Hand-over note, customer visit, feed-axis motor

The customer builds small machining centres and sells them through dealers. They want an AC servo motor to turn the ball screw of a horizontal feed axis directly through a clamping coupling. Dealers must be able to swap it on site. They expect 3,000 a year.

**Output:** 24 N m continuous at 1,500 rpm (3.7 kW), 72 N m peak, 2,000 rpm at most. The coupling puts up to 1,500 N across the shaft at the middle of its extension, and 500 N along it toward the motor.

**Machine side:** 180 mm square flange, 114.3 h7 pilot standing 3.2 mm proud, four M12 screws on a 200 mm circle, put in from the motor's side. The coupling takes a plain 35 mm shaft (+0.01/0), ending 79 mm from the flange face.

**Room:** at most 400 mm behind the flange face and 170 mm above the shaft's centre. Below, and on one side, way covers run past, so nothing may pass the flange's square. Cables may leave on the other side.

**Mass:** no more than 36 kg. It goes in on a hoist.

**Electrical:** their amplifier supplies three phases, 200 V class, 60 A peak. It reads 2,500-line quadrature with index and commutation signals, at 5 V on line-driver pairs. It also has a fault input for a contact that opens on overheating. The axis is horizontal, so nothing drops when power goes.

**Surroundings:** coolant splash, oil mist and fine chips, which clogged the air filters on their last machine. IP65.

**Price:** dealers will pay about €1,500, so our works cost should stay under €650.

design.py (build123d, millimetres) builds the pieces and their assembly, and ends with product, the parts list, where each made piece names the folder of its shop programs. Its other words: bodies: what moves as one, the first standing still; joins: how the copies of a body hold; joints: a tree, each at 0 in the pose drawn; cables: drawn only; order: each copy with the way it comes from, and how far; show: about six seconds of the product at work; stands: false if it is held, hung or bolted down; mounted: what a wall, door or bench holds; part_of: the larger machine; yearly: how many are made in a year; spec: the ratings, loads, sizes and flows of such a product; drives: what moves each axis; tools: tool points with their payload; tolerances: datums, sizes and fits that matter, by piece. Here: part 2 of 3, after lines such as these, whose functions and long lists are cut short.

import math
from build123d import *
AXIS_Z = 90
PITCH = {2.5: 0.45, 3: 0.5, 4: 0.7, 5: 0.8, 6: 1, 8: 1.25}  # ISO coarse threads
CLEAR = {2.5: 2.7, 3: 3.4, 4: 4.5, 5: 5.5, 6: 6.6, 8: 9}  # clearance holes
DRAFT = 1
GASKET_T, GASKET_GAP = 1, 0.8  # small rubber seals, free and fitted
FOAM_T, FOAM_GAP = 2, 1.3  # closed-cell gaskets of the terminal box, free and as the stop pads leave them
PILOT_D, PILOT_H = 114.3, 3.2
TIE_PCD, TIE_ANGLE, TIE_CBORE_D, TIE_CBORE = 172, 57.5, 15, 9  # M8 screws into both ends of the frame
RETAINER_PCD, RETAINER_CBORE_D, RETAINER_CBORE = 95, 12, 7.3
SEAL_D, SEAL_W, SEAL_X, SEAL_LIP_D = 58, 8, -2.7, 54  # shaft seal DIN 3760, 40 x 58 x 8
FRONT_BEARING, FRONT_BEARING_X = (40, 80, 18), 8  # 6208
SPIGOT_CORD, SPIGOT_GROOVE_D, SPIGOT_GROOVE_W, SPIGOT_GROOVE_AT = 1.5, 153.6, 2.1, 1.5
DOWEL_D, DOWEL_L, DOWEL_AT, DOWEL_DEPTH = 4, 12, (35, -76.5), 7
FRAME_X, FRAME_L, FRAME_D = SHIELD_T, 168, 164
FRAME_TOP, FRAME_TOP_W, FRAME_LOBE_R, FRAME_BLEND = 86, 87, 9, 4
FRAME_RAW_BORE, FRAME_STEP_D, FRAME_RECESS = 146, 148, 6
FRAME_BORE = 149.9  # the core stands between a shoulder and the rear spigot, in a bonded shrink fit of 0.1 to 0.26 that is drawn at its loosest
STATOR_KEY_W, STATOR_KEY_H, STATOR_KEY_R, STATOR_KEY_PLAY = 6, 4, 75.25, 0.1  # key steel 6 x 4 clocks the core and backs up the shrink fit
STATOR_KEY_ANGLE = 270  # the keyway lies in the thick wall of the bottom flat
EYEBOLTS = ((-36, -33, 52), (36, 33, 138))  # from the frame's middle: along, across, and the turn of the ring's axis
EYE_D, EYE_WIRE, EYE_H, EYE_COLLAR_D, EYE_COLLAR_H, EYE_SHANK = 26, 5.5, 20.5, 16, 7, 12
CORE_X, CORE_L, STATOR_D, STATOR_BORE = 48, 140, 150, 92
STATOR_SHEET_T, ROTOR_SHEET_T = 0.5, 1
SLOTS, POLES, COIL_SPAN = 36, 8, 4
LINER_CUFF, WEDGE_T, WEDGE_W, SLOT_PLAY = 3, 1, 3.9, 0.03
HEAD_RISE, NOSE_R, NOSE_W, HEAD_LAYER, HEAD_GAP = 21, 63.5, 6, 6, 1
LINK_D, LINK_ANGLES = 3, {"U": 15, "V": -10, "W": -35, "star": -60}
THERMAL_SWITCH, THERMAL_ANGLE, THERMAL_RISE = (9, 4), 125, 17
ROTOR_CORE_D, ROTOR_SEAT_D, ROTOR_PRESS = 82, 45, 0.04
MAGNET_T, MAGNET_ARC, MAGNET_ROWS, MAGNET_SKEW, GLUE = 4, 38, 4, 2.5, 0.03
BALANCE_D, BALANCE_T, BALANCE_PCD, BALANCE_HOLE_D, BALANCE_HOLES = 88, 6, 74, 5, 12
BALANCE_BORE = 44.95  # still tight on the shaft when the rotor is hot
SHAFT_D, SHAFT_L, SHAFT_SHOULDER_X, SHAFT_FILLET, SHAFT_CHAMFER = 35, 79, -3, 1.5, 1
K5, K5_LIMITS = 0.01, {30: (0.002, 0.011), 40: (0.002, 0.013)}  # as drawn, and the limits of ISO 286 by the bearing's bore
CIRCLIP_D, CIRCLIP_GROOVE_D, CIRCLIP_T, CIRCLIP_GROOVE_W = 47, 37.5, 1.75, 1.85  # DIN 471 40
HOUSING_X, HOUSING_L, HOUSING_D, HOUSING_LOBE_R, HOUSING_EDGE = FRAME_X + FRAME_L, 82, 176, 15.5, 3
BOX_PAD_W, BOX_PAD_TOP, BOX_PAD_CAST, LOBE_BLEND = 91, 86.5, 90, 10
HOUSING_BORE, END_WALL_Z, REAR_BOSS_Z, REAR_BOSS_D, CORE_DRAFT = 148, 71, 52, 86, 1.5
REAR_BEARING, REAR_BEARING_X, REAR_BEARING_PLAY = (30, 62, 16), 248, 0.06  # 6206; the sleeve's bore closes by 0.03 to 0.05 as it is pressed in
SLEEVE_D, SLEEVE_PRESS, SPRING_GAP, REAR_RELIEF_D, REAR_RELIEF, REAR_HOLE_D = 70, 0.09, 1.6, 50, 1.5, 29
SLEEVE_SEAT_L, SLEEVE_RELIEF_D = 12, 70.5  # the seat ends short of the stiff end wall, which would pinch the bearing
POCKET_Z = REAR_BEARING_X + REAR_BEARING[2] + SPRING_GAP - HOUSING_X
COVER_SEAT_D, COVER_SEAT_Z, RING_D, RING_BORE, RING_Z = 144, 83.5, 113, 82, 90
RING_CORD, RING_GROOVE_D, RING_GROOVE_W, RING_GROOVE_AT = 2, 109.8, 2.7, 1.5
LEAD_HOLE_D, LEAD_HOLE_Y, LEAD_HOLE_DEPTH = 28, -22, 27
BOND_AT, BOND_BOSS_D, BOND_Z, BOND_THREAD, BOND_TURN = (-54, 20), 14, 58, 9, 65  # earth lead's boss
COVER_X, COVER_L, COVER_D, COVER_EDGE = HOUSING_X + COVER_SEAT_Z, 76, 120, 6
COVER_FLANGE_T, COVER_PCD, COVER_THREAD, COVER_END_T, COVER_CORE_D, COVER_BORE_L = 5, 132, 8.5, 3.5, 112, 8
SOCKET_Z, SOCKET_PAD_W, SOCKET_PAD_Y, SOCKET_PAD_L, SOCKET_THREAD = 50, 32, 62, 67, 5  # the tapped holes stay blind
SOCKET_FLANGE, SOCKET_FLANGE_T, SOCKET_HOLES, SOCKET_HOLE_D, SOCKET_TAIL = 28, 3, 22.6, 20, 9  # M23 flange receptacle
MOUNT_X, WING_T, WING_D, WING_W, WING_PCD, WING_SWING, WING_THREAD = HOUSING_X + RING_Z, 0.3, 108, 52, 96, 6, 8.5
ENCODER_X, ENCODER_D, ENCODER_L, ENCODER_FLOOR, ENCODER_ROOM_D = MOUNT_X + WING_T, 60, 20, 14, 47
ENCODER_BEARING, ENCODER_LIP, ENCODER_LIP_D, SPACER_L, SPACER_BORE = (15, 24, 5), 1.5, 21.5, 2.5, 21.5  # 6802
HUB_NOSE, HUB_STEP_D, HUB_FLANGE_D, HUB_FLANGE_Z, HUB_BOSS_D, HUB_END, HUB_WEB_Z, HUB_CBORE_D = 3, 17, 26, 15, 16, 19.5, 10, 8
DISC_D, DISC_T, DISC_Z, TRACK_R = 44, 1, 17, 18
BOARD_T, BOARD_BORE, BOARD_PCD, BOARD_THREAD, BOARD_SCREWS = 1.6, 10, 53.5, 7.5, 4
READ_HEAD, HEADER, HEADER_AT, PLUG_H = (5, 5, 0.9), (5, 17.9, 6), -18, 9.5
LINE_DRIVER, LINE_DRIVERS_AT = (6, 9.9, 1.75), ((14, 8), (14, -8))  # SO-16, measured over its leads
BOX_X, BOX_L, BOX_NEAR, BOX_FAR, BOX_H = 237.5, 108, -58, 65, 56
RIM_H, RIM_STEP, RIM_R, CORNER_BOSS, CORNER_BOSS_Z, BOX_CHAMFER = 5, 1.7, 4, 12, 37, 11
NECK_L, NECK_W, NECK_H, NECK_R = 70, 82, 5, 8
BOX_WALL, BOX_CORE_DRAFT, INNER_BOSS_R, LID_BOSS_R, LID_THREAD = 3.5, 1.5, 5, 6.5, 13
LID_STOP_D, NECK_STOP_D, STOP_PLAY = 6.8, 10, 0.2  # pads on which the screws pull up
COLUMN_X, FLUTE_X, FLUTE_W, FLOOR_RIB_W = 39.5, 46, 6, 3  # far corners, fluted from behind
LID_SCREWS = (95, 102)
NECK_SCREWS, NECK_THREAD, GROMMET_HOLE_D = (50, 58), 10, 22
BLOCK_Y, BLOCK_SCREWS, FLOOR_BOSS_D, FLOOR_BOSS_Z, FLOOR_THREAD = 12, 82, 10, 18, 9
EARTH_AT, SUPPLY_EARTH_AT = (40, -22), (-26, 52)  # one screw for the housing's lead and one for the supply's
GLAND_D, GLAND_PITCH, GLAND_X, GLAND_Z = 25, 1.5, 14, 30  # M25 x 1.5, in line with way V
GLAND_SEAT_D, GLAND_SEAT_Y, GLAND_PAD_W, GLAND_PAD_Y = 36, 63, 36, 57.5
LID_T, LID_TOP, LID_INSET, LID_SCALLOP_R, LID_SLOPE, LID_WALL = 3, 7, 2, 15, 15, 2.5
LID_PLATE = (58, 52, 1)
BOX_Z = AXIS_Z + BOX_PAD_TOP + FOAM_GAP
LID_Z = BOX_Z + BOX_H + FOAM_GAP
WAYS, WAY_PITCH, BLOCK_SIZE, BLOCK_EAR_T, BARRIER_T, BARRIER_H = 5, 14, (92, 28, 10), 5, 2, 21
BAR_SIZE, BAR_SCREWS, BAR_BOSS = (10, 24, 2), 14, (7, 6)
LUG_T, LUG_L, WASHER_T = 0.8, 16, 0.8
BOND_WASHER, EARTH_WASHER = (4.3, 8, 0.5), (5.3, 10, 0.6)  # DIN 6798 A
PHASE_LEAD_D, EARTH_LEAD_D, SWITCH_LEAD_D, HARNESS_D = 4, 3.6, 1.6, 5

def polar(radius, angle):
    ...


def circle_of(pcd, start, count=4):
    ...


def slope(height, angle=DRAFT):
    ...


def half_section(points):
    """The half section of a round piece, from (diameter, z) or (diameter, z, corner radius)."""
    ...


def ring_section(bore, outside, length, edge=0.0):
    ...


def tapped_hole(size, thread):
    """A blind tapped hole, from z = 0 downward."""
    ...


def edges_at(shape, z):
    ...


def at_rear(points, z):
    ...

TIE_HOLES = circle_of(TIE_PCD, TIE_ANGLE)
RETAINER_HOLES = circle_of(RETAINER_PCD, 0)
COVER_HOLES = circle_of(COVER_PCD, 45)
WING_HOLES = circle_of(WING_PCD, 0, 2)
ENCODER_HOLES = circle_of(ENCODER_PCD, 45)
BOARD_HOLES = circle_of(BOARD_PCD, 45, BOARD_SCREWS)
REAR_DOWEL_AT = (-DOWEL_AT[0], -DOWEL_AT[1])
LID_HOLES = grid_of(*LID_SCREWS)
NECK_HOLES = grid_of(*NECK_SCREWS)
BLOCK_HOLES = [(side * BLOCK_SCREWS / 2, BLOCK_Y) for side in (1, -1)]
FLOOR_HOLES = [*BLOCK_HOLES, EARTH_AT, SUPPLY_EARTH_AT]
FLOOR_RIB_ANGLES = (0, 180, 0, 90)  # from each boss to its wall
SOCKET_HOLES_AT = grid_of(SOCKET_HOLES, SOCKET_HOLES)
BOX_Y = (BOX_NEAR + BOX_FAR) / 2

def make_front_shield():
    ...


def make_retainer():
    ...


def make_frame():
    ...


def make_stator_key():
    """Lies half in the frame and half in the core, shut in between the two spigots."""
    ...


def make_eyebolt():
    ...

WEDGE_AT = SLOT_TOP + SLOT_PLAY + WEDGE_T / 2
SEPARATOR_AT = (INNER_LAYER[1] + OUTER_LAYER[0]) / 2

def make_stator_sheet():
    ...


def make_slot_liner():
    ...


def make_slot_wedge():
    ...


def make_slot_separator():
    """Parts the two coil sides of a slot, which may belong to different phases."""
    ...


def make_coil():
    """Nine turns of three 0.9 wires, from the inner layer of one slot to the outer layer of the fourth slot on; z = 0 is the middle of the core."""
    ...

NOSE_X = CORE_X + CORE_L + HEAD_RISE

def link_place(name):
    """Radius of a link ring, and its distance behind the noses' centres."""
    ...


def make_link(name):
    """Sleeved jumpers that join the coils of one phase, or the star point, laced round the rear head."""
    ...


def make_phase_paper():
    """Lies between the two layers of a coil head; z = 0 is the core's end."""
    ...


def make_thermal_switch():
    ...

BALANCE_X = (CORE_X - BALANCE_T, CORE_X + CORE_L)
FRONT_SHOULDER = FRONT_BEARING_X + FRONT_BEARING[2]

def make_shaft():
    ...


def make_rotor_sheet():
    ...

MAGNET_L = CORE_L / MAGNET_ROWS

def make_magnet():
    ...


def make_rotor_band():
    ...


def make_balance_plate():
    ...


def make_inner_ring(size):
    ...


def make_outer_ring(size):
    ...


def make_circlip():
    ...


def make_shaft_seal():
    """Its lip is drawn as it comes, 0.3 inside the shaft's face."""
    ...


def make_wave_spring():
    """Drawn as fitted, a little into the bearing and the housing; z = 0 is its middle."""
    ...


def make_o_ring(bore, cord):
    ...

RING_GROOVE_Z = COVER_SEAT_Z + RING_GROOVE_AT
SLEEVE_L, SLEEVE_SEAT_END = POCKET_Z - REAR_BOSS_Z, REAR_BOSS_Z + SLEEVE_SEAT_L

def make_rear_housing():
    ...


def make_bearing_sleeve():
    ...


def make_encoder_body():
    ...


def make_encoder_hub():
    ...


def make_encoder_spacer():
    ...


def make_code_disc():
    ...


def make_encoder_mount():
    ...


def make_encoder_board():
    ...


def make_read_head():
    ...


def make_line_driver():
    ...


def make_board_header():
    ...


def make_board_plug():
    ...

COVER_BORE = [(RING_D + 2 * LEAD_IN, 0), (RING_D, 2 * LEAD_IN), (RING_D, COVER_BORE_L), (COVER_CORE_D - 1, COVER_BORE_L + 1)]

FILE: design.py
def cover_casting(stock=0.0):
    """A cup with a flange and a pad for the signal socket; the die parts at its mouth."""
    inner_end = COVER_L - COVER_END_T
    with BuildPart() as casting:
        revolve(half_section([(0, -stock), (COVER_SEAT_D + 3 * stock, -stock), (COVER_SEAT_D + 2 * stock, COVER_FLANGE_T),
                              (COVER_D, COVER_FLANGE_T, 1.5), (COVER_D - 2 * slope(COVER_L - COVER_FLANGE_T), COVER_L, COVER_EDGE), (0, COVER_L)]), Axis.Z)
        with BuildSketch(Plane.XY.offset(COVER_FLANGE_T - 1)):
            with Locations((SOCKET_PAD_Y + 1.5 - 10, 0)):
                RectangleRounded(20, SOCKET_PAD_W + 2 * slope(SOCKET_PAD_L), 2.5)
        extrude(amount=SOCKET_PAD_L - COVER_FLANGE_T + 1, taper=DRAFT)
        revolve(half_section([(0, -stock), (COVER_CORE_D + 2 * slope(stock), -stock), (COVER_CORE_D - 2 * slope(inner_end), inner_end, COVER_EDGE - COVER_END_T), (0, inner_end)]),
                Axis.Z, mode=Mode.SUBTRACT)
    return casting.part


def make_encoder_cover():
    side = Plane((SOCKET_PAD_Y, 0, SOCKET_Z), x_dir=(0, 1, 0), z_dir=(1, 0, 0))
    with BuildPart() as cover:
        add(cover_casting())
        revolve(half_section([(0, 0), *COVER_BORE, (0, COVER_BORE_L + 1)]), Axis.Z, mode=Mode.SUBTRACT)
        with Locations(*COVER_HOLES):
            Hole(CLEAR[4] / 2)
        with BuildSketch(side):
            Rectangle(2 * SOCKET_PAD_W, 2 * (SOCKET_PAD_L - SOCKET_Z) + 2)
        extrude(amount=3, mode=Mode.SUBTRACT)
        with BuildSketch(side):
            Circle(SOCKET_HOLE_D / 2)
        extrude(amount=-SOCKET_TAIL - 3, mode=Mode.SUBTRACT)
        with Locations(side), Locations(*SOCKET_HOLES_AT):
            add(tapped_hole(3, SOCKET_THREAD), mode=Mode.SUBTRACT)
    return cover.part


def make_signal_socket():
    with BuildPart() as socket:
        revolve(half_section([(0, -SOCKET_TAIL), (SOCKET_HOLE_D - 1.2, -SOCKET_TAIL), (SOCKET_HOLE_D - 0.2, 0.5 - SOCKET_TAIL), (SOCKET_HOLE_D - 0.2, 0), (21, 0), (21, 7),
                              (23, 8), (23, 20), (22, 20.5), (19, 20.5), (19, 9), (0, 9)]), Axis.Z)
        with BuildSketch():
            RectangleRounded(SOCKET_FLANGE, SOCKET_FLANGE, 2.5)
            with Locations(*SOCKET_HOLES_AT):
                Circle(3.2 / 2, mode=Mode.SUBTRACT)
        extrude(amount=SOCKET_FLANGE_T)
        with BuildSketch(Plane.XY.offset(9)):
            with Locations((0, 0), *circle_of(7, 0, 5), *circle_of(13.5, 0, 11)):
                Circle(0.5)
            with Locations((0, 9.3)):
                Rectangle(2, 1.6)  # key
        extrude(amount=7)
    return socket.part


def make_socket_gasket():
    with BuildPart() as gasket:
        with BuildSketch():
            RectangleRounded(SOCKET_FLANGE, SOCKET_FLANGE, 2.5)
            Circle(SOCKET_HOLE_D / 2, mode=Mode.SUBTRACT)
            with Locations(*SOCKET_HOLES_AT):
                Circle(3 / 2, mode=Mode.SUBTRACT)
        extrude(amount=GASKET_T)
    return gasket.part


# ---------------------------------------------------------------- terminal box
def rim_outline(z=0.0):
    with BuildSketch(Plane.XY.offset(z)) as outline:
        with Locations((0, BOX_Y)):
            RectangleRounded(BOX_L, BOX_FAR - BOX_NEAR, RIM_R)
    return outline.sketch


def wall_corners():
    """The walls under the rim: chamfered at the near corners, square on the side of the cable entry."""
    x, near, far = BOX_L / 2 - RIM_STEP, BOX_NEAR + RIM_STEP, BOX_FAR - RIM_STEP
    return [(x - BOX_CHAMFER, near), (x, near + BOX_CHAMFER), (x, far), (-x, far), (-x, near + BOX_CHAMFER), (BOX_CHAMFER - x, near)]


def room_outline(z=0.0):
    """The opening at the rim: its corners are filled for the lid's screws."""
    inset = RIM_STEP + BOX_WALL
    x, near, far = BOX_L / 2 - inset, BOX_NEAR + inset, BOX_FAR - BOX_WALL
    diagonal = sum(LID_SCREWS) / 2 - INNER_BOSS_R * math.sqrt(2)
    side = [(diagonal + near, near), (x, x - diagonal), (x, diagonal - x), (COLUMN_X, diagonal - COLUMN_X), (COLUMN_X, far)]
    with BuildSketch(Plane.XY.offset(z)) as outline:
        Polygon(*side, *[(-u, v) for u, v in side[::-1]], align=None)
        with Locations(*LID_HOLES):
            Circle(LID_BOSS_R, mode=Mode.SUBTRACT)
        fillet(outline.vertices(), 2)
    return outline.sketch


def stop_pad(d):
    """Stands under a face by the gasket's fitted thickness."""
    with BuildPart() as pad:
        Cone(d / 2 - slope(FOAM_GAP, 3), d / 2, FOAM_GAP, align=(Align.CENTER, Align.CENTER, Align.MAX))
    return pad.part


def box_casting():
    """The box as it leaves the die, which parts at the rim."""
    floor = NECK_H + BOX_WALL
    with BuildPart() as room:
        extrude(room_outline(BOX_H), BOX_H - floor, dir=(0, 0, -1), taper=BOX_CORE_DRAFT)
        with BuildSketch(Plane.XY.offset(floor)):
            RectangleRounded(NECK_L - 2 * BOX_WALL, NECK_W - 2 * BOX_WALL, NECK_R - BOX_WALL)
        extrude(amount=-NECK_H, taper=5)
        fillet(edges_at(room, BOX_WALL), 1)
    with BuildPart() as rim:
        extrude(rim_outline(BOX_H), BOX_H - CORNER_BOSS_Z, dir=(0, 0, -1), taper=DRAFT)
        fillet(edges_at(rim, CORNER_BOSS_Z), 1.2)
        with BuildSketch(Plane.XY.offset(BOX_H)):
            with Locations((0, BOX_FAR)):
                RectangleRounded(BOX_L, BOX_FAR + BOX_NEAR + CORNER_BOSS, RIM_R, align=(Align.CENTER, Align.MAX))
        extrude(amount=NECK_H - BOX_H, taper=DRAFT)  # the wall of the cable entry is flush with the rim
        for turn, reach, width in ((0, -BOX_NEAR, BOX_L), (90, BOX_L / 2, -2 * BOX_NEAR), (270, BOX_L / 2, -2 * BOX_NEAR)):
            with BuildSketch(Plane.XZ.rotated((0, 0, turn)).offset(reach)) as panel:
                Trapezoid(width - 2 * CORNER_BOSS + 2 * slope(BOX_H - RIM_H, 2), BOX_H - RIM_H, 88, align=(Align.CENTER, Align.MIN))
                fillet(panel.vertices().group_by(Axis.Y)[-1], 3)
            extrude(amount=-RIM_STEP - BOX_WALL, mode=Mode.SUBTRACT)
    with BuildPart() as casting:
        with BuildSketch(Plane.XY.offset(BOX_H)) as walls:
            Polygon(*wall_corners(), align=None)
            fillet(walls.vertices(), 3)
        extrude(amount=NECK_H - BOX_H, taper=DRAFT)
        fillet(edges_at(casting, NECK_H), 1.5)
        add(rim.part)
        with BuildSketch():
            RectangleRounded(NECK_L, NECK_W, NECK_R)
        extrude(amount=NECK_H, taper=-3)
        with Locations(*NECK_HOLES):
            add(stop_pad(NECK_STOP_D))
        add(room.part, mode=Mode.SUBTRACT)
        with BuildSketch(Plane.XY.offset(floor - 1)):
            with Locations((GLAND_X, GLAND_PAD_Y + 2)):
                RectangleRounded(GLAND_PAD_W + 2, 6, 2)
        extrude(amount=GLAND_Z + GLAND_PAD_W / 2 - floor + 1, taper=1.2 * DRAFT)
        for at, angle in zip(FLOOR_HOLES, FLOOR_RIB_ANGLES):
            with BuildSketch(Plane.XY.offset(floor - 1)):
                with Locations(Vector(at) + polar(FLOOR_BOSS_D / 2, angle)):
                    Rectangle(FLOOR_BOSS_D - 2, FLOOR_RIB_W + 1, rotation=angle)
            extrude(amount=FLOOR_BOSS_Z - floor, taper=3)
        for side in (1, -1):
            for top, start in ((CORNER_BOSS_Z, LID_SCREWS[1] / 2 - 2), (BOX_H - BOX_WALL, LID_SCREWS[1] / 2 + INNER_BOSS_R)):
                with BuildSketch(Plane.XY.offset(top)):
                    with Locations((side * FLUTE_X, start)):
                        RectangleRounded(FLUTE_W - 2 * slope(top - CORNER_BOSS_Z), 2 * CORNER_BOSS, 2, align=(Align.CENTER, Align.MIN))
                extrude(amount=top, dir=(0, 0, -1), taper=-DRAFT, mode=Mode.SUBTRACT)
        with Locations(*at_rear(FLOOR_HOLES, floor - 1)):
            Cone(FLOOR_BOSS_D / 2 + slope(FLOOR_BOSS_Z - floor + 1, 3), FLOOR_BOSS_D / 2, FLOOR_BOSS_Z - floor + 1, align=(Align.CENTER, Align.CENTER, Align.MIN))
    return casting.part


def make_terminal_box():
    with BuildPart() as box:
        add(box_casting())
        with Locations(*NECK_HOLES):
            Hole(CLEAR[5] / 2, 2 * BOX_WALL)
        with Locations((0, LEAD_HOLE_Y)):
            Hole(GROMMET_HOLE_D / 2, 2 * BOX_WALL)
        with Locations(*at_rear(LID_HOLES, BOX_H)):
            add(tapped_hole(4, LID_THREAD), mode=Mode.SUBTRACT)
        with Locations(*at_rear(FLOOR_HOLES, FLOOR_BOSS_Z)):
            add(tapped_hole(5, FLOOR_THREAD), mode=Mode.SUBTRACT)
        with Locations(Location((GLAND_X, BOX_FAR, GLAND_Z), (-90, 0, 0))):
            CounterBoreHole(GLAND_D / 2, GLAND_SEAT_D / 2, BOX_FAR - GLAND_SEAT_Y, BOX_FAR - GLAND_PAD_Y + 3)
    return box.part


def crown_outline(inset, z):
    """The lid's raised crown, scalloped round the screws."""
    with BuildSketch(Plane.XY.offset(z)) as outline:
        Rectangle(BOX_L - 2 * inset, -2 * (BOX_NEAR + inset))
        with GridLocations(BOX_L - 2 * LID_INSET, -2 * (BOX_NEAR + LID_INSET), 2, 2):
            Circle(LID_SCALLOP_R + inset - LID_INSET, mode=Mode.SUBTRACT)
        fillet(outline.vertices(), 4)
    return outline.sketch


def make_lid():
    with BuildPart() as lid:
        extrude(rim_outline(), LID_T, dir=(0, 0, 1), taper=3)
        fillet(edges_at(lid, LID_T), 1)
        extrude(crown_outline(LID_INSET, LID_T), LID_TOP - LID_T, dir=(0, 0, 1), taper=LID_SLOPE)
        fillet(edges_at(lid, LID_TOP), 1.2)
        with BuildSketch(Plane.XY.offset(LID_TOP)):
            RectangleRounded(*LID_PLATE[:2], 3)
        extrude(amount=LID_PLATE[2], taper=30)  # raised panel
        extrude(crown_outline(LID_INSET + LID_WALL + 0.5, 0), LID_TOP - LID_WALL, dir=(0, 0, 1), taper=8, mode=Mode.SUBTRACT)
        fillet(edges_at(lid, LID_TOP - LID_WALL), 1)
        with Locations(*LID_HOLES):
            add(stop_pad(LID_STOP_D))
            Cone(CLEAR[4] / 2, CLEAR[4] / 2 + slope(LID_T, 3), LID_T, align=(Align.CENTER, Align.CENTER, Align.MIN), mode=Mode.SUBTRACT)
            Cone(CLEAR[4] / 2 + slope(FOAM_GAP, 3), CLEAR[4] / 2, FOAM_GAP, align=(Align.CENTER, Align.CENTER, Align.MAX), mode=Mode.SUBTRACT)
    return lid.part


def lid_gasket_outline():
    with BuildSketch() as outline:
        add(rim_outline())
        add(crown_outline(LID_INSET + LID_WALL + 0.5, 0), mode=Mode.SUBTRACT)
        with Locations(*LID_HOLES):
            Circle((LID_STOP_D + STOP_PLAY) / 2, mode=Mode.SUBTRACT)
    return outline.sketch


def make_lid_gasket():
    with BuildPart() as gasket:
        extrude(lid_gasket_outline(), FOAM_T, dir=(0, 0, 1))
    return gasket.part


def neck_gasket_outline():
    with BuildSketch() as outline:
        RectangleRounded(NECK_L, NECK_W, NECK_R)
        with Locations((0, LEAD_HOLE_Y)):
            Circle(LEAD_HOLE_D / 2, mode=Mode.SUBTRACT)
        with Locations(*NECK_HOLES):
            Circle((NECK_STOP_D + STOP_PLAY) / 2, mode=Mode.SUBTRACT)
    return outline.sketch


def make_neck_gasket():
    with BuildPart() as gasket:
        extrude(neck_gasket_outline(), FOAM_T, dir=(0, 0, 1))
    return gasket.part


def make_grommet():
    lip, bore = GROMMET_HOLE_D + 5, GROMMET_HOLE_D - 6
    with BuildPart() as grommet:
        revolve(half_section([(bore, -2, 1), (lip, -2, 1), (lip, 0), (GROMMET_HOLE_D, 0), (GROMMET_HOLE_D, BOX_WALL), (lip, BOX_WALL), (lip, BOX_WALL + 2, 1),
                              (bore, BOX_WALL + 2, 1)]), Axis.Z)
    return grommet.part


def make_gland():
    """As delivered, with the dust disc in its seal."""
    with BuildPart() as gland:
        revolve(half_section([(0, 16), (18, 16), (18, -7), (GLAND_D - 1.5, -7), (GLAND_D, -6.2), (GLAND_D, 0), (GLAND_D, 9), (28, 9), (28, 23, 4), (17, 23), (17, 18), (0, 18)]), Axis.Z)
        for z, height in ((0, 5), (9, 8)):
            with BuildSketch(Plane.XY.offset(z)):
                RegularPolygon(30 / 2, 6, major_radius=False)
                Circle(10, mode=Mode.SUBTRACT)
            extrude(amount=height)
    return gland.part


WAY_X = [(k - (WAYS - 1) / 2) * WAY_PITCH for k in range(WAYS)]


def make_terminal_block():
    length, width, height = BLOCK_SIZE
    with BuildPart() as block:
        with BuildSketch():
            RectangleRounded(length, width, 3)
            with GridLocations(BLOCK_SCREWS, 0, 2, 1):
                Circle(CLEAR[5] / 2, mode=Mode.SUBTRACT)
        extrude(amount=BLOCK_EAR_T)
        Box(WAYS * WAY_PITCH, width, height, align=(Align.CENTER, Align.CENTER, Align.MIN))
        with GridLocations(WAY_PITCH, 0, WAYS + 1, 1):
            Box(BARRIER_T, width, BARRIER_H, align=(Align.CENTER, Align.CENTER, Align.MIN))
        with Locations((0, 0, height)), GridLocations(WAY_PITCH, BAR_SCREWS, WAYS, 2):
            Hole(BAR_BOSS[0] / 2, BAR_BOSS[1] + 1)
    return block.part


def make_terminal_bar():
    with BuildPart() as bar:
        Box(*BAR_SIZE, align=(Align.CENTER, Align.CENTER, Align.MIN))
        with GridLocations(0, BAR_SCREWS, 1, 2):
            Cylinder(BAR_BOSS[0] / 2, BAR_BOSS[1], align=(Align.CENTER, Align.CENTER, Align.MAX))
            Hole(4 / 2)
    return bar.part


def make_ring_lug(screw, lead):
    """A crimped ring terminal; its barrel points along +x."""
    barrel = lead / 2 + LUG_T
    with BuildPart() as lug:
        with BuildSketch():
            Circle(screw / 2 + 2.2)
            Rectangle(LUG_L - 5, barrel * 1.4, align=(Align.MIN, Align.CENTER))
            Circle(screw / 2 + 0.15, mode=Mode.SUBTRACT)
        extrude(amount=LUG_T)
        with BuildSketch(Plane.YZ.offset(LUG_L)):
            with Locations((0, barrel + 0.1)):
                Circle(barrel)
        extrude(amount=-8)
    return lug.part


# ---------------------------------------------------------------- standard fasteners
CAP_HEADS = {2.5: (4.5, 2), 3: (5.5, 2.5), 4: (7, 3), 5: (8.5, 4), 6: (10, 5), 8: (13, 6)}  # ISO 4762: head, key
PAN_HEADS = {3: (5.6, 2.4), 4: (8, 3.1), 5: (9.5, 3.7)}  # ISO 7045: head, height


def shank_profile(size, length):
    tip = min(0.12 * size, 0.6)
    return [(0, -length), (size - 2 * tip, -length), (size, tip - length), (size, 0)]


def make_cap_screw(size, length):
    head, key = CAP_HEADS[size]
    with BuildPart() as screw:
        revolve(half_section([*shank_profile(size, length), (head, 0), (head, 0.9 * size), (0.9 * head, size), (0, size)]), Axis.Z)
        with BuildSketch(Plane.XY.offset(size)):
            RegularPolygon(key / 2, 6, major_radius=False)
        extrude(amount=-0.55 * size, mode=Mode.SUBTRACT)
    return screw.part


def make_pan_screw(size, length):
    head, height = PAN_HEADS[size]
    with BuildPart() as screw:
        revolve(half_section([*shank_profile(size, length), (head, 0), (head, height, 0.55 * height), (0, height)]), Axis.Z)
        with BuildSketch(Plane.XY.offset(height)):
            Rectangle(size, 0.22 * size)
            Rectangle(0.22 * size, size)
        extrude(amount=-0.55 * height, mode=Mode.SUBTRACT)
    return screw.part


def make_washer(bore, outside, thickness):
    with BuildPart() as washer:
        revolve(ring_section(bore, outside, thickness), Axis.Z)
    return washer.part


def make_dowel():
    with BuildPart() as dowel:
        revolve(half_section([(0, 0), (DOWEL_D - 0.6, 0), (DOWEL_D, 0.6), (DOWEL_D, DOWEL_L - 0.6), (DOWEL_D - 0.6, DOWEL_L), (0, DOWEL_L)]), Axis.Z)
    return dowel.part


# ---------------------------------------------------------------- places
def on_axis(x, at=(0, 0), turn=0):
    """At x along the motor: the piece's z points to the rear and its y up."""
    return Location(Plane((x, at[0], AXIS_Z + at[1]), x_dir=(0, 1, 0), z_dir=(1, 0, 0))) * Rot(0, 0, turn)


def from_front(x, at):
    return on_axis(x, at) * Rot(0, 180, 0)


def in_box(x, y, z, turn=0):
    return Location((BOX_X + x, y, BOX_Z + z), (0, 0, turn))


def on_socket(at, out):
    return Location((COVER_X + SOCKET_Z + at[0], SOCKET_PAD_Y + out, AXIS_Z + at[1]), (-90, 0, 0))


def magnet_places(polarity):
    return [on_axis(CORE_X + row * MAGNET_L + GLUE, turn=pole * 360 / POLES + (row - (MAGNET_ROWS - 1) / 2) * MAGNET_SKEW - MAGNET_ARC / 2)
            for row in range(MAGNET_ROWS) for pole in range(polarity, POLES, 2)]


STATOR_SHEETS, ROTOR_SHEETS = round(CORE_L / STATOR_SHEET_T), round(CORE_L / ROTOR_SHEET_T)
SLOT_ANGLES = [k * 360 / SLOTS for k in range(SLOTS)]
BOARD_X = ENCODER_X + ENCODER_L
BAR_Z = FLOOR_BOSS_Z + BLOCK_SIZE[2]
BAR_TOP = BAR_Z + BAR_SIZE[2]
MOTOR_SIDE, SUPPLY_SIDE = BLOCK_Y - BAR_SCREWS / 2, BLOCK_Y + BAR_SCREWS / 2
SWITCH_R = NOSE_R - HEAD_GAP / 2 - HEAD_LAYER - 0.3
SWITCH_X = CORE_X + CORE_L + THERMAL_RISE
GASKET_SINK, FOAM_SINK = (GASKET_T - GASKET_GAP) / 2, (FOAM_T - FOAM_GAP) / 2
EARTH_SEATS = [(*EARTH_AT, FLOOR_BOSS_Z + LUG_T), (*SUPPLY_EARTH_AT, FLOOR_BOSS_Z)]

if __name__ == "__main__":
    stator_sheet, rotor_sheet, liner, wedge, coil = make_stator_sheet(), make_rotor_sheet(), make_slot_liner(), make_slot_wedge(), make_coil()
    magnet, balance_plate, eyebolt, dowel, bar = make_magnet(), make_balance_plate(), make_eyebolt(), make_dowel(), make_terminal_bar()
    separator, paper, spigot_ring = make_slot_separator(), make_phase_paper(), make_o_ring(SPIGOT_GROOVE_D, SPIGOT_CORD)
    small_inner, small_outer = make_inner_ring(ENCODER_BEARING), make_outer_ring(ENCODER_BEARING)
    encoder_bearings = [on_axis(ENCODER_X + ENCODER_LIP + k * (ENCODER_BEARING[2] + SPACER_L)) for k in range(2)]
    phase_lug, switch_lug = make_ring_lug(4, PHASE_LEAD_D), make_ring_lug(4, SWITCH_LEAD_D)
    m8x35, m8x90, m6x30, m5x12 = (make_cap_screw(*size) for size in ((8, 35), (8, 90), (6, 30), (5, 12)))
    m4x8, m4x12, m4x16, m3x8, m25x8 = (make_cap_screw(*size) for size in ((4, 8), (4, 12), (4, 16), (3, 8), (2.5, 8)))
    pan3x6, pan4x8, pan5x8, washer = make_pan_screw(3, 6), make_pan_screw(4, 8), make_pan_screw(5, 8), make_washer(4.3, 9, WASHER_T)
    sealing_washer, earth_washer = make_washer(6.7, 11, GASKET_T), make_washer(*EARTH_WASHER)
    line_driver = make_line_driver()
    groove_middle = SPIGOT_GROOVE_AT + SPIGOT_GROOVE_W / 2
    assembly = Compound(children=[
        on_axis(FRAME_X) * make_frame(),  # Frame-1
        on_axis(0) * make_front_shield(),  # Front shield-1
        on_axis(HOUSING_X) * make_rear_housing(),  # Rear housing-1
        on_axis(COVER_X) * make_encoder_cover(),  # Encoder cover-1
        in_box(0, 0, 0) * make_terminal_box(),  # Terminal box-1
        Location((BOX_X, 0, LID_Z)) * make_lid(),  # Lid-1
        on_axis(0) * make_shaft(),  # Shaft-1
        *[Location((FRAME_X + FRAME_L / 2 + along, across, AXIS_Z + FRAME_TOP), (0, 0, turn)) * eyebolt for along, across, turn in EYEBOLTS],  # Eyebolt
        *[from_front(TIE_CBORE, at) * m8x35 for at in TIE_HOLES],  # Flange screw
        *[from_front(RETAINER_CBORE - PILOT_H - GASKET_GAP, at) * m6x30 for at in RETAINER_HOLES],  # Retainer screw
        *[from_front(RETAINER_CBORE - PILOT_H + GASKET_SINK, at) * sealing_washer for at in RETAINER_HOLES],  # Sealing washer
        on_axis(FRAME_X + FRAME_RECESS, polar(STATOR_KEY_R, STATOR_KEY_ANGLE), STATOR_KEY_ANGLE) * make_stator_key(),  # Stator key-1
        *[on_axis(HOUSING_X + HOUSING_L - TIE_CBORE, at) * m8x90 for at in TIE_HOLES],  # Housing screw
        *[on_axis(x - DOWEL_L / 2, at) * dowel for x, at in ((FRAME_X, DOWEL_AT), (HOUSING_X, REAR_DOWEL_AT))],  # Dowel
        *[on_axis(x) * spigot_ring for x in (FRAME_X + groove_middle, HOUSING_X - groove_middle)],  # Frame O-ring
        on_axis(SEAL_X) * make_shaft_seal(),  # Shaft seal-1
        on_axis(FRONT_BEARING_X - CIRCLIP_T) * make_circlip(),  # Circlip-1
        on_axis(FRONT_BEARING_X) * make_inner_ring(FRONT_BEARING),  # Front bearing inner-1
        on_axis(FRONT_BEARING_X) * make_outer_ring(FRONT_BEARING),  # Front bearing outer-1
        on_axis(FRONT_SHOULDER) * make_retainer(),  # Retainer-1
        on_axis(REAR_BEARING_X) * make_inner_ring(REAR_BEARING),  # Rear bearing inner-1
        on_axis(REAR_BEARING_X) * make_outer_ring(REAR_BEARING),  # Rear bearing outer-1
        on_axis(HOUSING_X + REAR_BOSS_Z) * make_bearing_sleeve(),  # Bearing sleeve-1
        on_axis(HOUSING_X + POCKET_Z - SPRING_GAP / 2) * make_wave_spring(),  # Wave spring-1
        *[on_axis(CORE_X + k * STATOR_SHEET_T, turn=STATOR_KEY_ANGLE) * stator_sheet for k in range(STATOR_SHEETS)],  # Stator sheet
        *[on_axis(CORE_X - LINER_CUFF, turn=angle) * liner for angle in SLOT_ANGLES],  # Slot liner
        *[on_axis(CORE_X - LINER_CUFF, polar(WEDGE_AT, angle), angle) * wedge for angle in SLOT_ANGLES],  # Slot wedge
        *[on_axis(CORE_X - LINER_CUFF, polar(SEPARATOR_AT, angle), angle) * separator for angle in SLOT_ANGLES],  # Slot separator
        *[on_axis(CORE_X + CORE_L / 2, turn=angle) * coil for angle in SLOT_ANGLES],  # Coil
        *[place * paper for place in (from_front(CORE_X, (0, 0)), on_axis(CORE_X + CORE_L))],  # Phase paper
        on_axis(NOSE_X + link_place("U")[1]) * make_link("U"),  # Link U-1
        on_axis(NOSE_X + link_place("V")[1]) * make_link("V"),  # Link V-1
        on_axis(NOSE_X + link_place("W")[1]) * make_link("W"),  # Link W-1
        on_axis(NOSE_X + link_place("star")[1]) * make_link("star"),  # Star link-1
        on_axis(SWITCH_X, polar(SWITCH_R, THERMAL_ANGLE), THERMAL_ANGLE) * Rot(0, -90, 0) * make_thermal_switch(),  # Thermal switch-1
        *[on_axis(CORE_X + k * ROTOR_SHEET_T) * rotor_sheet for k in range(ROTOR_SHEETS)],  # Rotor sheet
        *[on_axis(x) * balance_plate for x in BALANCE_X],  # Balance plate
        *[place * magnet for place in magnet_places(0)],  # North magnet
        *[place * magnet for place in magnet_places(1)],  # South magnet
        on_axis(CORE_X) * make_rotor_band(),  # Rotor band-1
        on_axis(MOUNT_X) * make_encoder_mount(),  # Encoder mount-1
        on_axis(ENCODER_X) * make_encoder_body(),  # Encoder body-1
        on_axis(ENCODER_X) * make_encoder_hub(),  # Encoder hub-1
        *[place * small_inner for place in encoder_bearings],  # Encoder bearing inner
        *[place * small_outer for place in encoder_bearings],  # Encoder bearing outer
        on_axis(ENCODER_X + ENCODER_LIP + ENCODER_BEARING[2]) * make_encoder_spacer(),  # Encoder spacer-1
        on_axis(ENCODER_X + DISC_Z) * make_code_disc(),  # Code disc-1
        on_axis(BOARD_X) * make_encoder_board(),  # Encoder board-1
        on_axis(BOARD_X, (TRACK_R, 0)) * make_read_head(),  # Read head-1
        *[on_axis(BOARD_X + BOARD_T, at) * line_driver for at in LINE_DRIVERS_AT],  # Line driver
        on_axis(BOARD_X + BOARD_T, (HEADER_AT, 0)) * make_board_header(),  # Board header-1
        on_axis(BOARD_X + BOARD_T, (HEADER_AT, 0)) * make_board_plug(),  # Board plug-1
        *[on_axis(BOARD_X + BOARD_T, at) * m25x8 for at in BOARD_HOLES],  # Board screw
        *[from_front(MOUNT_X, at) * pan3x6 for at in ENCODER_HOLES],  # Mount screw
        on_axis(ENCODER_X + HUB_FLANGE_Z) * m4x16,  # Centre screw-1
        *[on_axis(ENCODER_X, at) * washer for at in WING_HOLES],  # Wing washer
        *[on_axis(ENCODER_X + WASHER_T, at) * m4x8 for at in WING_HOLES],  # Wing screw
        on_axis(HOUSING_X + RING_GROOVE_Z + RING_GROOVE_W / 2) * make_o_ring(RING_GROOVE_D, RING_CORD),  # Cover O-ring-1
        *[on_axis(COVER_X + COVER_FLANGE_T, at) * m4x12 for at in COVER_HOLES],  # Cover screw
        on_socket((0, 0), -GASKET_SINK) * make_socket_gasket(),  # Socket gasket-1
        on_socket((0, 0), GASKET_GAP) * make_signal_socket(),  # Signal socket-1
        *[on_socket(at, GASKET_GAP + SOCKET_FLANGE_T) * m3x8 for at in SOCKET_HOLES_AT],  # Socket screw
        on_axis(HOUSING_X + BOND_Z, BOND_AT, BOND_TURN) * Rot(180, 0, 0) * make_ring_lug(4, EARTH_LEAD_D),  # Bond lug-1
        from_front(HOUSING_X + BOND_Z - LUG_T, BOND_AT) * make_washer(*BOND_WASHER),  # Bond washer-1
        from_front(HOUSING_X + BOND_Z - LUG_T - BOND_WASHER[2], BOND_AT) * pan4x8,  # Bond screw-1
        in_box(0, 0, FOAM_SINK - FOAM_T) * make_neck_gasket(),  # Neck gasket-1
        *[in_box(*at, BOX_WALL) * m5x12 for at in NECK_HOLES],  # Box screw
        in_box(0, LEAD_HOLE_Y, 0) * make_grommet(),  # Grommet-1
        in_box(GLAND_X, GLAND_SEAT_Y - GASKET_SINK, GLAND_Z) * Rot(-90, 0, 0) * make_washer(GLAND_D + 0.2, 30, GASKET_T),  # Gland seal-1

        in_box(GLAND_X, GLAND_SEAT_Y + GASKET_GAP, GLAND_Z) * Rot(-90, 0, 0) * make_gland(),  # Cable gland-1
        in_box(0, BLOCK_Y, FLOOR_BOSS_Z) * make_terminal_block(),  # Terminal block-1
        *[in_box(x, BLOCK_Y, BAR_Z) * bar for x in WAY_X],  # Terminal bar
        *[in_box(*at, FLOOR_BOSS_Z + BLOCK_EAR_T) * m5x12 for at in BLOCK_HOLES],  # Block screw
        *[in_box(x, MOTOR_SIDE, BAR_TOP, -90) * phase_lug for x in WAY_X[2:]],  # Phase lug
        *[in_box(x, MOTOR_SIDE, BAR_TOP, -90) * switch_lug for x in WAY_X[:2]],  # Switch lug
        *[in_box(x, y, z) * pan4x8 for y, z in ((MOTOR_SIDE, BAR_TOP + LUG_T), (SUPPLY_SIDE, BAR_TOP)) for x in WAY_X],  # Terminal screw
        in_box(*EARTH_AT, FLOOR_BOSS_Z, 180) * make_ring_lug(5, EARTH_LEAD_D),  # Earth lug-1
        *[in_box(*at) * earth_washer for at in EARTH_SEATS],  # Earth washer
        *[in_box(x, y, z + EARTH_WASHER[2]) * pan5x8 for x, y, z in EARTH_SEATS],  # Earth screw
        in_box(0, 0, BOX_H - FOAM_SINK) * make_lid_gasket(),  # Lid gasket-1
        *[Location((BOX_X + x, y, LID_Z + LID_T)) * m4x12 for x, y in LID_HOLES],  # Lid screw
    ])


# ---------------------------------------------------------------- product
def copies(name, count):
    return [f"{name}-{k + 1}" for k in range(count)]


def put(names, way=None, travel=0, **more):
    step = {"put": [names] if isinstance(names, str) else names, **more}
    return {**step, "from": way, "travel": travel} if way else step


def made(folder, material, finish, **more):
    return {"folder": folder, "material": material, "finish": finish, **more}


def bought(name, material, finish, grams, **more):
    return {"bought": name, "material": material, "finish": finish, "grams": grams, **more}


def thread(male, d, pitch, start, end):
    return {"male": male, "d": d, "pitch": pitch, "from": start, "to": end}


def bearing_seat(size, x):
    bore, outside, width = size
    return {"at": [0, (bore + K5) / 2, x + width / 2], "size": [round(limit - K5, 3) for limit in K5_LIMITS[bore]]}


def cable(d, finish, *way):
    return {"d": d, "finish": finish, "through": [["housing", list(at), list(heading)] for at, heading in way]}


def at_motor(x, radius, angle):
    y, z = polar(radius, angle)
    return x, y, AXIS_Z + z


def through_grommet(dx, dy):
    return [((BOX_X + dx, LEAD_HOLE_Y + dy, z), UP) for z in (AXIS_Z + BOX_PAD_TOP - 12, BOX_Z + BOX_WALL + 3)]


def lug_end(way, lead):
    return (BOX_X + WAY_X[way], MOTOR_SIDE - LUG_L, BOX_Z + BAR_TOP + lead / 2 + LUG_T), (0, 1, 0)


def phase_lead(name, finish, angle, way, dx, dy):
    radius, back = link_place(name)
    return cable(PHASE_LEAD_D, finish, (at_motor(NOSE_X + back + LINK_D / 2, radius, angle), REAR), *through_grommet(dx, dy), lug_end(way, PHASE_LEAD_D))


def switch_lead(way, dx, dy):
    start = at_motor(SWITCH_X + THERMAL_SWITCH[0] / 2, SWITCH_R - 3, THERMAL_ANGLE + 2.4 * way - 1.2)
    return cable(SWITCH_LEAD_D, "blue plastic", (start, REAR), *through_grommet(dx, dy), lug_end(way, SWITCH_LEAD_D))


FRONT, REAR, UP, DOWN, NEAR, FAR = [-1, 0, 0], [1, 0, 0], [0, 0, 1], [0, 0, -1], [0, -1, 0], [0, 1, 0]
BLACK, ORANGE = "#2a2820 paint", "#f07a12 paint"
stator_sheets, rotor_sheets = copies("Stator sheet", STATOR_SHEETS), copies("Rotor sheet", ROTOR_SHEETS)
liners, separators, wedges, coils = (copies(name, SLOTS) for name in ("Slot liner", "Slot separator", "Slot wedge", "Coil"))
links = ["Link U-1", "Link V-1", "Link W-1", "Star link-1"]
north, south = copies("North magnet", MAGNET_ROWS * POLES // 2), copies("South magnet", MAGNET_ROWS * POLES // 2)
bond_end = polar(LUG_L, BOND_TURN)
earth_barrel = EARTH_LEAD_D / 2 + LUG_T
HARNESS_LOOP = [(58, HEADER_AT, -20, DOWN), (62, 2, -40, FAR), (64, 24, -18, UP), (64, 24, 14, UP), (62, 4, 36, NEAR), (53, -14, 18, DOWN), (SOCKET_Z, 6, 0, FAR)]
WIRE = "enamelled copper wire 0.9, grade 2, class H"
FRONT_BEARING_NAME, REAR_BEARING_NAME = "ball bearing 6208-2RS C3, 40 x 80 x 18", "ball bearing 6206-2RS C3, 30 x 62 x 16"
BLOCK_NAME, MAGNET_NAME = "barrier terminal block, 5 ways, 40 A 600 V, M4", "arc magnet NdFeB N38SH, R45 x R41 x 35 x 38 deg"

product = {
    "name": "AC servo motor, 180 flange, 3.7 kW",
    "yearly": 3000,
    "pieces": {
        "Front shield": made("front_shield", "cast iron", "steel"),
        "Frame": made("frame", "aluminium 6063-T6", BLACK),
        "Rear housing": made("rear_housing", "aluminium A356", BLACK),
        "Encoder cover": made("encoder_cover", "aluminium A380", ORANGE),
        "Terminal box": made("terminal_box", "aluminium A380", BLACK),
        "Lid": made("lid", "aluminium A380", BLACK),
        "Shaft": made("shaft", "steel C45", "polished steel"),
        "Retainer": made("retainer", "steel C45", "blackened steel"),
        "Stator key": made("stator_key", "steel C45", "steel"),
        "Bearing sleeve": made("bearing_sleeve", "steel C45", "steel"),
        "Stator sheet": made("stator_sheet", "electrical steel M400-50A", "steel"),
        "Rotor sheet": made("rotor_sheet", "steel DC01", "steel"),
        "Slot liner": bought("aramid paper tape 0.5 x 39.4, class H", "card", "#efe6cf plastic", 3),  # only the tape is bought: the maker forms and cuts it
        "Slot wedge": bought("glass laminate strip 1 x 3.9, class H", "glass", "#e4dcc0 plastic", 1.1),  # only the strip is bought: the maker saws it to length
        "Balance plate": made("balance_plate", "aluminium 6061-T6", "aluminium"),
        "Encoder body": made("encoder_body", "aluminium 6061-T6", "aluminium"),
        "Encoder hub": made("encoder_hub", "brass C360", "brass"),
        "Encoder spacer": made("encoder_spacer", "brass C360", "brass"),
        "Encoder mount": made("encoder_mount", "stainless spring steel 301", "stainless steel"),
        "Encoder board": made("encoder_board", "FR4", "green plastic"),
        "Lid gasket": made("lid_gasket", "foam", "black rubber"),  # closed-cell nitrile sponge
        "Neck gasket": made("neck_gasket", "foam", "black rubber"),  # closed-cell nitrile sponge
        "Coil": bought(WIRE + ", 9 turns of 3 strands", "copper", "copper", 67),  # only the wire is bought: the maker winds the coils on a former
        "Link U": bought(WIRE + ", in glass sleeving", "copper", "#b8281e plastic", 14),
        "Link V": bought(WIRE + ", in glass sleeving", "copper", "white plastic", 14),
        "Link W": bought(WIRE + ", in glass sleeving", "copper", "black plastic", 13),
        "Star link": bought(WIRE + ", in glass sleeving", "copper", "#d8c070 plastic", 12),
        "Phase paper": bought("aramid paper tape 0.25 x 18, class H", "card", "#efe6cf plastic", 1.5),
        "Slot separator": bought("aramid paper tape 0.25 x 4.7, class H", "card", "#efe6cf plastic", 0.15),
        "Thermal switch": bought("bimetal thermal switch 140 C, normally closed, 250 V 2.5 A", "steel", "white plastic", 1),
        "North magnet": bought(MAGNET_NAME + ", north outside", "NdFeB", "nickel", 30),
        "South magnet": bought(MAGNET_NAME + ", south outside", "NdFeB", "nickel", 30),
        "Rotor band": bought("glass banding tape 0.3 with resin, class H", "fabric", "#c9b77a plastic", 22),
        "Front bearing inner": bought(FRONT_BEARING_NAME, "bearing steel 100Cr6", "steel", 120),
        "Front bearing outer": bought(FRONT_BEARING_NAME, "bearing steel 100Cr6", "steel", 250),
        "Rear bearing inner": bought(REAR_BEARING_NAME, "bearing steel 100Cr6", "steel", 65),
        "Rear bearing outer": bought(REAR_BEARING_NAME, "bearing steel 100Cr6", "steel", 135),
        "Encoder bearing inner": {"bought": "BEARING 6802"},
        "Encoder bearing outer": {"bought": "BEARING 6802"},
        "Circlip": bought("circlip DIN 471 40 x 1.75", "spring steel", "blackened steel", 6, flexible=True),
        "Wave spring": bought("wave spring 52 x 61 x 0.65, 4 waves, 4.3 high, 250 N at 1.6", "spring steel", "blackened steel", 4, flexible=True),
        "Shaft seal": bought("radial shaft seal DIN 3760 AS 40 x 58 x 8", "rubber NBR", "black rubber", 14),
        "Frame O-ring": bought("O-ring 152 x 1.5", "rubber NBR", "black rubber", 1),
        "Cover O-ring": bought("O-ring 109 x 2", "rubber NBR", "black rubber", 1.4),
        "Grommet": bought("rubber grommet 22 x 16, groove 3.5", "rubber NBR", "black rubber", 3),
        "Eyebolt": bought("forged eyebolt M8 x 12, eye 20", "steel", "#5a5c55 paint", 31, threads=[thread(True, 8, PITCH[8], [0, 0, 0], [0, 0, -EYE_SHANK])]),
        "Cable gland": bought("cable gland M25 x 1.5, IP68, with dust disc", "brass", "nickel", 75, threads=[thread(True, GLAND_D, GLAND_PITCH, [0, 0, 0], [0, 0, -7])]),
        "Signal socket": bought("M23 flange receptacle, 17 pins, keyed, IP67", "zinc", "nickel", 45),
        "Socket gasket": bought("flat gasket 28 x 28 x 1 for an M23 flange receptacle", "rubber NBR", "black rubber", 0.5),
        "Gland seal": bought("sealing ring for a cable gland M25, 25 x 30 x 1", "rubber NBR", "black rubber", 0.3),
        "Sealing washer": bought("bonded sealing washer M6, 6.7 x 11 x 1", "rubber NBR", "black rubber", 0.3),
        "Code disc": bought("reflective glass code disc 44 x 16 x 1, 2500 lines with index and UVW tracks for 8 poles", "glass", "chrome", 3.3),
        "Read head": bought("reflective optical encoder chip with its LED, ABZ and UVW, QFN32, 5 V 40 mA", "plastic", "black plastic", 0.1),
        "Line driver": bought("quad RS-422 line driver, SO-16, 5 V, to 125 C", "plastic", "black plastic", 0.15),
        "Board header": bought("keyed header JST B16B-PHDSS, 16 pins", "PA6-GF30 V0", "white plastic", 0.7),
        "Board plug": bought("keyed plug JST PHDR-16VS", "PA6-GF30 V0", "white plastic", 0.8),
        "Terminal block": bought(BLOCK_NAME, "PBT-GF30 V0", "black plastic", 36),
        "Terminal bar": bought(BLOCK_NAME, "brass", "brass", 5.5,
                               threads=[thread(False, 4, PITCH[4], [0, y, BAR_SIZE[2]], [0, y, -BAR_BOSS[1]]) for y in (-BAR_SCREWS / 2, BAR_SCREWS / 2)]),
        "Phase lug": bought("crimp ring terminal M4, 4 mm2", "copper", "tin", 2),
        "Switch lug": bought("crimp ring terminal M4, 0.5 mm2", "copper", "tin", 0.8),
        "Bond lug": bought("crimp ring terminal M4, 4 mm2", "copper", "tin", 2),
        "Earth lug": bought("crimp ring terminal M5, 4 mm2", "copper", "tin", 2),
        "Earth washer": bought("toothed lock washer DIN 6798 A 5.3", "spring steel", "zinc steel", 0.3),
        "Bond washer": bought("toothed lock washer DIN 6798 A 4.3", "spring steel", "zinc steel", 0.2),
        "Earth screw": {"bought": "ISO7045 M5x8", "finish": "brass"},
        "Bond screw": {"bought": "ISO7045 M4x8"},
        "Terminal screw": {"bought": "ISO7045 M4x8"},  # comes with the block, with a captive spring washer
        # the screws below are set with medium threadlocker: M8 at 16 N m, M6 at 6, M5 at 2.5, M4 at 1.2, M3 at 0.6 and M2.5 at 0.3
        "Mount screw": {"bought": "ISO7045 M3x6"},
        "Flange screw": {"bought": "ISO4762 M8x35", "finish": "blackened steel"},
        "Retainer screw": {"bought": "ISO4762 M6x30", "finish": "blackened steel"},
        "Housing screw": {"bought": "ISO4762 M8x90", "finish": "blackened steel"},
        "Lid screw": {"bought": "ISO4762 M4x12", "finish": "blackened steel"},
        "Box screw": {"bought": "ISO4762 M5x12"},
        "Block screw": {"bought": "ISO4762 M5x12"},
        "Cover screw": {"bought": "ISO4762 M4x12"},
        "Centre screw": {"bought": "ISO4762 M4x16"},
        "Wing screw": {"bought": "ISO4762 M4x8"},
        "Wing washer": {"bought": "ISO7089 M4"},
        "Socket screw": {"bought": "ISO4762 M3x8"},
        "Board screw": {"bought": "ISO4762 M2.5x8"},
        "Dowel": {"bought": "ISO2338 4x12"},
    },
    "bodies": {
        "housing": ["Frame-1"],
        "rotor": ["Shaft-1", "Circlip-1", "Front bearing inner-1", "Rear bearing inner-1", *rotor_sheets, *copies("Balance plate", 2), *north, *south, "Rotor band-1",
                  "Encoder hub-1", *copies("Encoder bearing inner", 2), "Code disc-1", "Centre screw-1"],
    },
    "joins": [
        # the core's whole rim is wetted with a retaining compound for 180 C (Loctite 648), and the frame goes on at 160 C
        # the stator sheets are bonded into one stack; the frame is shrunk onto all of them, of which the first and last are listed
        *[[sheet, before, "glue"] for sheet, before in zip(stator_sheets[1:], stator_sheets)],
        *[[sheet, "Frame-1", "press"] for sheet in (stator_sheets[0], stator_sheets[-1])],
        # the impregnating varnish bonds liners, coils and papers to all that they touch, of which one piece each is listed
        *[[liner, stator_sheets[0], "glue"] for liner in liners],
        *[[turns, piece, "glue"] for row in (liners, separators, wedges) for turns, piece in zip(coils, row)],
        *[[paper, coils[0], "glue"] for paper in copies("Phase paper", 2)],
        *[[link, coils[0], "tie"] for link in links],  # laced all round, and brazed to the ends of the coils that each one joins
        ["Thermal switch-1", coils[THERMAL_ANGLE * SLOTS // 360 - 1], "glue"],
        *[[sheet, "Shaft-1", "press"] for sheet in rotor_sheets],
        *[[plate, "Shaft-1", "press"] for plate in copies("Balance plate", 2)],
        # each magnet is glued to all the sheets under it, and the band to all magnets
        *[[magnet, rotor_sheets[int((k // (POLES // 2) + 0.5) * ROTOR_SHEETS / MAGNET_ROWS)], "glue"] for row in (north, south) for k, magnet in enumerate(row)],
        ["Rotor band-1", north[0], "glue"],
        ["Front bearing inner-1", "Shaft-1", "press"], ["Rear bearing inner-1", "Shaft-1", "press"], ["Circlip-1", "Shaft-1", "snap"],
        ["Shaft seal-1", "Front shield-1", "press"], ["Bearing sleeve-1", "Rear housing-1", "press"],
        *[[dowel, "Frame-1", "press"] for dowel in copies("Dowel", 2)],
        *[[ring, "Encoder body-1", "glue"] for ring in copies("Encoder bearing outer", 2)],
        *[[ring, "Encoder hub-1", "glue"] for ring in copies("Encoder bearing inner", 2)],
        ["Code disc-1", "Encoder hub-1", "glue"],
        ["Read head-1", "Encoder board-1", "solder"], ["Board header-1", "Encoder board-1", "solder"],
        *[[driver, "Encoder board-1", "solder"] for driver in copies("Line driver", 2)],
        ["Board plug-1", "Board header-1", "press"],  # held by its contacts and a friction lock
        ["Grommet-1", "Terminal box-1", "snap"],
        *[[bar, "Terminal block-1", "press"] for bar in copies("Terminal bar", WAYS)],
    ],
    # bands of the pilot and the shaft's extension, and of the shrink and press fits, which must keep their grip when the motor is hot
    "tolerances": {
        "Front shield": {"features": [{"at": [0, PILOT_D / 2, -PILOT_H / 2], "size": "h7"}]},
        "Shaft": {"features": [{"at": [0, SHAFT_D / 2, -SHAFT_L / 2], "size": [0, 0.01]},
                               bearing_seat(FRONT_BEARING, FRONT_BEARING_X), bearing_seat(REAR_BEARING, REAR_BEARING_X)]},
        "Bearing sleeve": {"features": [{"at": [0, (SLEEVE_D + SLEEVE_PRESS) / 2, SLEEVE_L / 2], "size": [0, 0.019]}]},
        "Frame": {"features": [{"at": [0, FRAME_BORE / 2, FRAME_L / 2], "size": [-0.04, 0]}]},
        "Stator sheet": {"features": [{"at": [0, STATOR_D / 2, STATOR_SHEET_T / 2], "size": [0, 0.12]}]},
        "Rotor sheet": {"features": [{"at": [0, ROTOR_SEAT_D / 2, ROTOR_SHEET_T / 2], "size": [-0.06, 0.02]}]},
        "Balance plate": {"features": [{"at": [0, BALANCE_BORE / 2, BALANCE_T / 2], "size": [-0.025, 0]}]},
        "Rear housing": {"features": [{"at": [0, SLEEVE_D / 2, REAR_BOSS_Z + SLEEVE_SEAT_L / 2], "size": "H6"}]},
    },
    "joints": [{"name": "shaft", "type": "hinge", "on": "housing", "moves": "rotor", "at": [0, 0, AXIS_Z], "axis": REAR}],
    # 24 N m at 19.4 A, 72 N m at 60 A; the winding gives 120 V between lines at 1500 rpm, and 160 V at the top speed of 2000
    "drives": [{"joint": "shaft", "by": ["Coil-1", "North magnet-1"], "rated": 24, "peak": 72, "speed": 12000, "brake": False}],
    "tools": [{"on": "Shaft-1", "at": [-SHAFT_L / 2, 0, AXIS_Z], "payload_kg": 150}],
